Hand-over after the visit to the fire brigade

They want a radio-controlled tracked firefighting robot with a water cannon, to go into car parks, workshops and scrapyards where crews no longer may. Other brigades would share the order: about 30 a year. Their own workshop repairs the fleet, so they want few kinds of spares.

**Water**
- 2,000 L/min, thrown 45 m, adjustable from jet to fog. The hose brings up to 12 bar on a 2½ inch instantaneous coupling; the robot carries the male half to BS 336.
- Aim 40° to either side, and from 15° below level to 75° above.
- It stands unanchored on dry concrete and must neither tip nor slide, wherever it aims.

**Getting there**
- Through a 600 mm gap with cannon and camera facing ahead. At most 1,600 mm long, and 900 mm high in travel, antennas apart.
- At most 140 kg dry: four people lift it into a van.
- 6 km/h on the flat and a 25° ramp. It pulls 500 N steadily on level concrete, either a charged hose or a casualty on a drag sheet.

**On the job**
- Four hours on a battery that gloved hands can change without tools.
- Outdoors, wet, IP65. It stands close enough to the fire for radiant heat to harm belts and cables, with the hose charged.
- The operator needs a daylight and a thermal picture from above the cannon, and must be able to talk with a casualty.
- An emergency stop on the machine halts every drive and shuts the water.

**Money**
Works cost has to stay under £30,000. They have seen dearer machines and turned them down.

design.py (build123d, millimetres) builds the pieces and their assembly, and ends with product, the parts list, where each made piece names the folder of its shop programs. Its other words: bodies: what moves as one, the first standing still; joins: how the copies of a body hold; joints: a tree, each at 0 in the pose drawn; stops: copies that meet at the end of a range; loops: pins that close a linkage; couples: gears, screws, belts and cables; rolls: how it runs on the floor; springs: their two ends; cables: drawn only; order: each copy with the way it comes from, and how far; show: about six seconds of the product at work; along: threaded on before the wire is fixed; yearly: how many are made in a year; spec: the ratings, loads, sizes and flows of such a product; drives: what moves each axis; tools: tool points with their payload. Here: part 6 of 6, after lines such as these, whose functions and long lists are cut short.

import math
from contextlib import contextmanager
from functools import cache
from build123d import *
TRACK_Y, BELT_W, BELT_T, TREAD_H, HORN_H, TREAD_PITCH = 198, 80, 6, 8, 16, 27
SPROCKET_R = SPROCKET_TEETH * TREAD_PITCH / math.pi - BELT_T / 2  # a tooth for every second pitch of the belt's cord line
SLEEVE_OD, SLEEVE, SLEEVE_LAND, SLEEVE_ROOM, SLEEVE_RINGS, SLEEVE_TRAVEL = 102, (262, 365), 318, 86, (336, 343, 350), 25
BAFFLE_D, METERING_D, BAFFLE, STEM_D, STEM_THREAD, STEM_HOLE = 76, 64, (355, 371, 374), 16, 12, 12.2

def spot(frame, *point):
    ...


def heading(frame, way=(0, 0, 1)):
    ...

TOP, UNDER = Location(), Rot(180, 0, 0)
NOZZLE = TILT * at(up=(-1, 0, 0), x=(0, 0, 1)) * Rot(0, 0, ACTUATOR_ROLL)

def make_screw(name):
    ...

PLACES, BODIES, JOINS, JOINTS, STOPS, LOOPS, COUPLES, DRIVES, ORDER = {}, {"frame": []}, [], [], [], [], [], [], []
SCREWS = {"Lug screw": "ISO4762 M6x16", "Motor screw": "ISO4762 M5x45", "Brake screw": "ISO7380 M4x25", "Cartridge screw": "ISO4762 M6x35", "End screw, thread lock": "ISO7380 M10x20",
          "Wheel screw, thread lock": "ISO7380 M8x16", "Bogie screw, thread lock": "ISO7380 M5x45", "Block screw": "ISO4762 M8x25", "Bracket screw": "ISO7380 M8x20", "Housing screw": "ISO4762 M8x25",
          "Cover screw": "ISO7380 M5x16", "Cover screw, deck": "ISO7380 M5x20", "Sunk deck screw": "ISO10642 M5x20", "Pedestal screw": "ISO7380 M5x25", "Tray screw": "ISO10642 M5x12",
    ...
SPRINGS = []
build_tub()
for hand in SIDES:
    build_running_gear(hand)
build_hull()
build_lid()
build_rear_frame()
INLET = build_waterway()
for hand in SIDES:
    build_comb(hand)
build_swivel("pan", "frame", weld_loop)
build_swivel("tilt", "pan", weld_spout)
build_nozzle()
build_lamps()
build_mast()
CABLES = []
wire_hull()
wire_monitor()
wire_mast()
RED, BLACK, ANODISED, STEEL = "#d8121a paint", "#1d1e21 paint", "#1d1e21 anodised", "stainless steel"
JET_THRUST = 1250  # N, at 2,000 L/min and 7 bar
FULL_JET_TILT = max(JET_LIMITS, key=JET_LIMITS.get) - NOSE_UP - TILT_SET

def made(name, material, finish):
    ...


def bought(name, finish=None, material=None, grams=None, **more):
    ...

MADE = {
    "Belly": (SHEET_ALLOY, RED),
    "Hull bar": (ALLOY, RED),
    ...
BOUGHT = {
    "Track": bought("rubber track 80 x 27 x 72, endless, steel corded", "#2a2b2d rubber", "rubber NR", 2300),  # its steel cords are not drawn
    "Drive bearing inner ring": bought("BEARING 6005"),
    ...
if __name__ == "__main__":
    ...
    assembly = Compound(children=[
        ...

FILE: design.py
        *[where * make_screw("Module screw, thread lock") for where in PLACES["Module screw, thread lock"]],  # Module screw, thread lock
        *[where * make_screw("Board screw") for where in PLACES["Board screw"]],  # Board screw
        *[where * make_screw("Hinge screw") for where in PLACES["Hinge screw"]],  # Hinge screw
        *[where * make_screw("Latch screw, thread lock") for where in PLACES["Latch screw, thread lock"]],  # Latch screw, thread lock
        *[where * make_screw("Handle screw") for where in PLACES["Handle screw"]],  # Handle screw
        *[where * make_screw("Valve bolt") for where in PLACES["Valve bolt"]],  # Valve bolt
        *[where * make_screw("Actuator bolt") for where in PLACES["Actuator bolt"]],  # Actuator bolt
        *[where * make_screw("Saddle screw") for where in PLACES["Saddle screw"]],  # Saddle screw
        *[where * make_screw("Worm cap screw") for where in PLACES["Worm cap screw"]],  # Worm cap screw
        *[where * make_screw("Motor plate screw") for where in PLACES["Motor plate screw"]],  # Motor plate screw
        *[where * make_screw("Gearmotor screw") for where in PLACES["Gearmotor screw"]],  # Gearmotor screw
        *[where * make_screw("Outlet screw") for where in PLACES["Outlet screw"]],  # Outlet screw
        *[where * make_screw("Flange bolt") for where in PLACES["Flange bolt"]],  # Flange bolt
        *[where * make_screw("Clamp screw") for where in PLACES["Clamp screw"]],  # Clamp screw
        *[where * make_screw("Set screw") for where in PLACES["Set screw"]],  # Set screw
        *[where * make_screw("Head screw") for where in PLACES["Head screw"]],  # Head screw
        *[where * make_screw("Case screw") for where in PLACES["Case screw"]],  # Case screw
        *[where * make_screw("Clover screw") for where in PLACES["Clover screw"]],  # Clover screw
        *[where * make_screw("Isolator screw") for where in PLACES["Isolator screw"]],  # Isolator screw
        *[where * make_screw("Servo screw") for where in PLACES["Servo screw"]],  # Servo screw
        *[where * make_screw("Spindle screw") for where in PLACES["Spindle screw"]],  # Spindle screw
        *[where * make_screw("Collar screw") for where in PLACES["Collar screw"]],  # Collar screw
        *[where * make_screw("Bezel screw") for where in PLACES["Bezel screw"]],  # Bezel screw
        *[where * make_screw("Roller screw") for where in PLACES["Roller screw"]],  # Roller screw
        *[where * make_screw("Sprocket screw") for where in PLACES["Sprocket screw"]],  # Sprocket screw
        *[where * make_screw("Socket screw") for where in PLACES["Socket screw"]],  # Socket screw
        *[where * make_screw("Stop screw, thread lock") for where in PLACES["Stop screw, thread lock"]],  # Stop screw, thread lock
        *[where * make_screw("Hood screw") for where in PLACES["Hood screw"]],  # Hood screw
        *[where * make_screw("Blanking screw") for where in PLACES["Blanking screw"]],  # Blanking screw
        *[where * make_screw("Jack screw, thread lock") for where in PLACES["Jack screw, thread lock"]],  # Jack screw, thread lock
        *[where * make_screw("Block plug") for where in PLACES["Block plug"]],  # Block plug
    ])

product = {
    "name": "Tracked firefighting robot with water cannon",
    "yearly": 30,
    "pieces": {**{name: made(name, *look) for name, look in MADE.items()}, **BOUGHT, **{name: bought(size, STEEL, "stainless steel 304") for name, size in SCREWS.items()}},
    "bodies": BODIES,
    "joins": JOINS,
    "joints": JOINTS,
    "stops": STOPS,
    "loops": LOOPS,
    "couples": COUPLES,
    "springs": SPRINGS,
    "drives": DRIVES,
    "tools": [{"on": "Baffle-1", "at": spot(NOZZLE, 0, BAFFLE_D / 4, BAFFLE[2]), "payload_kg": 2}],  # the water that the monitor holds
    "rolls": {"along": [-1, 0, 0], "wheels": []},
    # Rails: 48 V from the battery, 80 A fused, through the contactor to the two track drivers (60 A each; 16 and 6 mm2), and 20 A fused through the main switch to the
    # converter (2.5 mm2); 24 V, 30 A, from it to the monitor controller (plus and minus, 4 mm2 each) and the control board (7 A fused); 3.3 V on the board. The fuses lie beside the battery
    # hatch. The left front socket charges the battery (54.6 V, 10 A) through a 15 A fuse and its own management; its minus, like the converter's, meets the battery's on a track driver's terminals.
    # One CAN bus joins board, valve, monitor controller, track drivers and inclinometer.
    # Track motors (18 A, 54 A peak) and their Hall encoders: track drivers, one hybrid cable each. Brakes (0.5 A each): board outputs, cables along the gangways.
    # Pan and tilt motors (5 A, limited to 6 A) and encoders: monitor controller, two cables each through the combs. Nozzle actuator (2 A) with encoder, and through it the nozzle's pressure sensor: the same, one cable.
    # Valve actuator (0.8 A): one cable from the board with its motor's supply, its positioner's supply and CAN, by which it reports its angle and the hose's pressure sensor,
    # whose lead ends in it. Lamps (0.8 A) and spray solenoids (0.7 A): board outputs, one cable each. Driving camera and right front socket: board.
    # Mast: one cable for both 24 V rails and CAN, one for video, to the radio, which feeds pan servo, loudspeaker and microphone, and by the head cable tilt servo, lamps and, at 12 V, the cameras.
    # The stop button lies in the 24 V (2.9 A) that feeds the contactor's coil, both brakes, the monitor controller's enable, the valve's motor and both camera servos. When it is
    # pressed, or the supply fails, all eight drives lose power, the brakes close, and the valve actuator shuts the water from its own capacitors.
    # A cable of several cores is drawn as one, and ends at the face of its plug or terminal
    "cables": CABLES,
    "order": ORDER,
    "show": [
        {"move": {"roll": math.tau * (SPROCKET_R + BELT_T / 2), "left track": -360, "right track": -360, "camera pan": -60}, "seconds": 2},
        {"light": True, "seconds": 0.3},
        {"move": {"pan": -40, "tilt": -35, "camera tilt": -10}, "seconds": 1},
        {"move": {"tilt": FULL_JET_TILT, "camera tilt": 25}, "seconds": 0.6},
        {"move": {"valve": 90, "nozzle sleeve": SLEEVE_TRAVEL}, "seconds": 0.8},
        {"move": {"pan": 25, "tilt": 30, "camera pan": 10, "camera tilt": 55}, "seconds": 1.6},
        {"move": {"valve": 0}, "seconds": 0.5},
    ],
    "spec": {"grams": 122000, "volts": 48, "watts": 300, "run_hours": 4, "ip": 65, "use": "vehicle, outdoor, wet",
             "mates": [["Inlet nipple-1", "G2"], ["Nozzle nipple-1", "G2"]],
             "loads": [{"on": "Baffle-1", "newtons": JET_THRUST, "way": heading(NOZZLE * UNDER)}, {"in": "Feed pipe-1", "bar": 12}, {"in": "Swivel housing-1", "bar": 12}],
             "flows": [{"of": "water", "bar": 12, "in": spot(INLET, 0, 0, 56), "out": spot(NOZZLE, 0, (BAFFLE_D + SLEEVE_ROOM) / 4, BAFFLE[1]), "open": {"valve": 90}, "shut": {"valve": 0}}]},
}
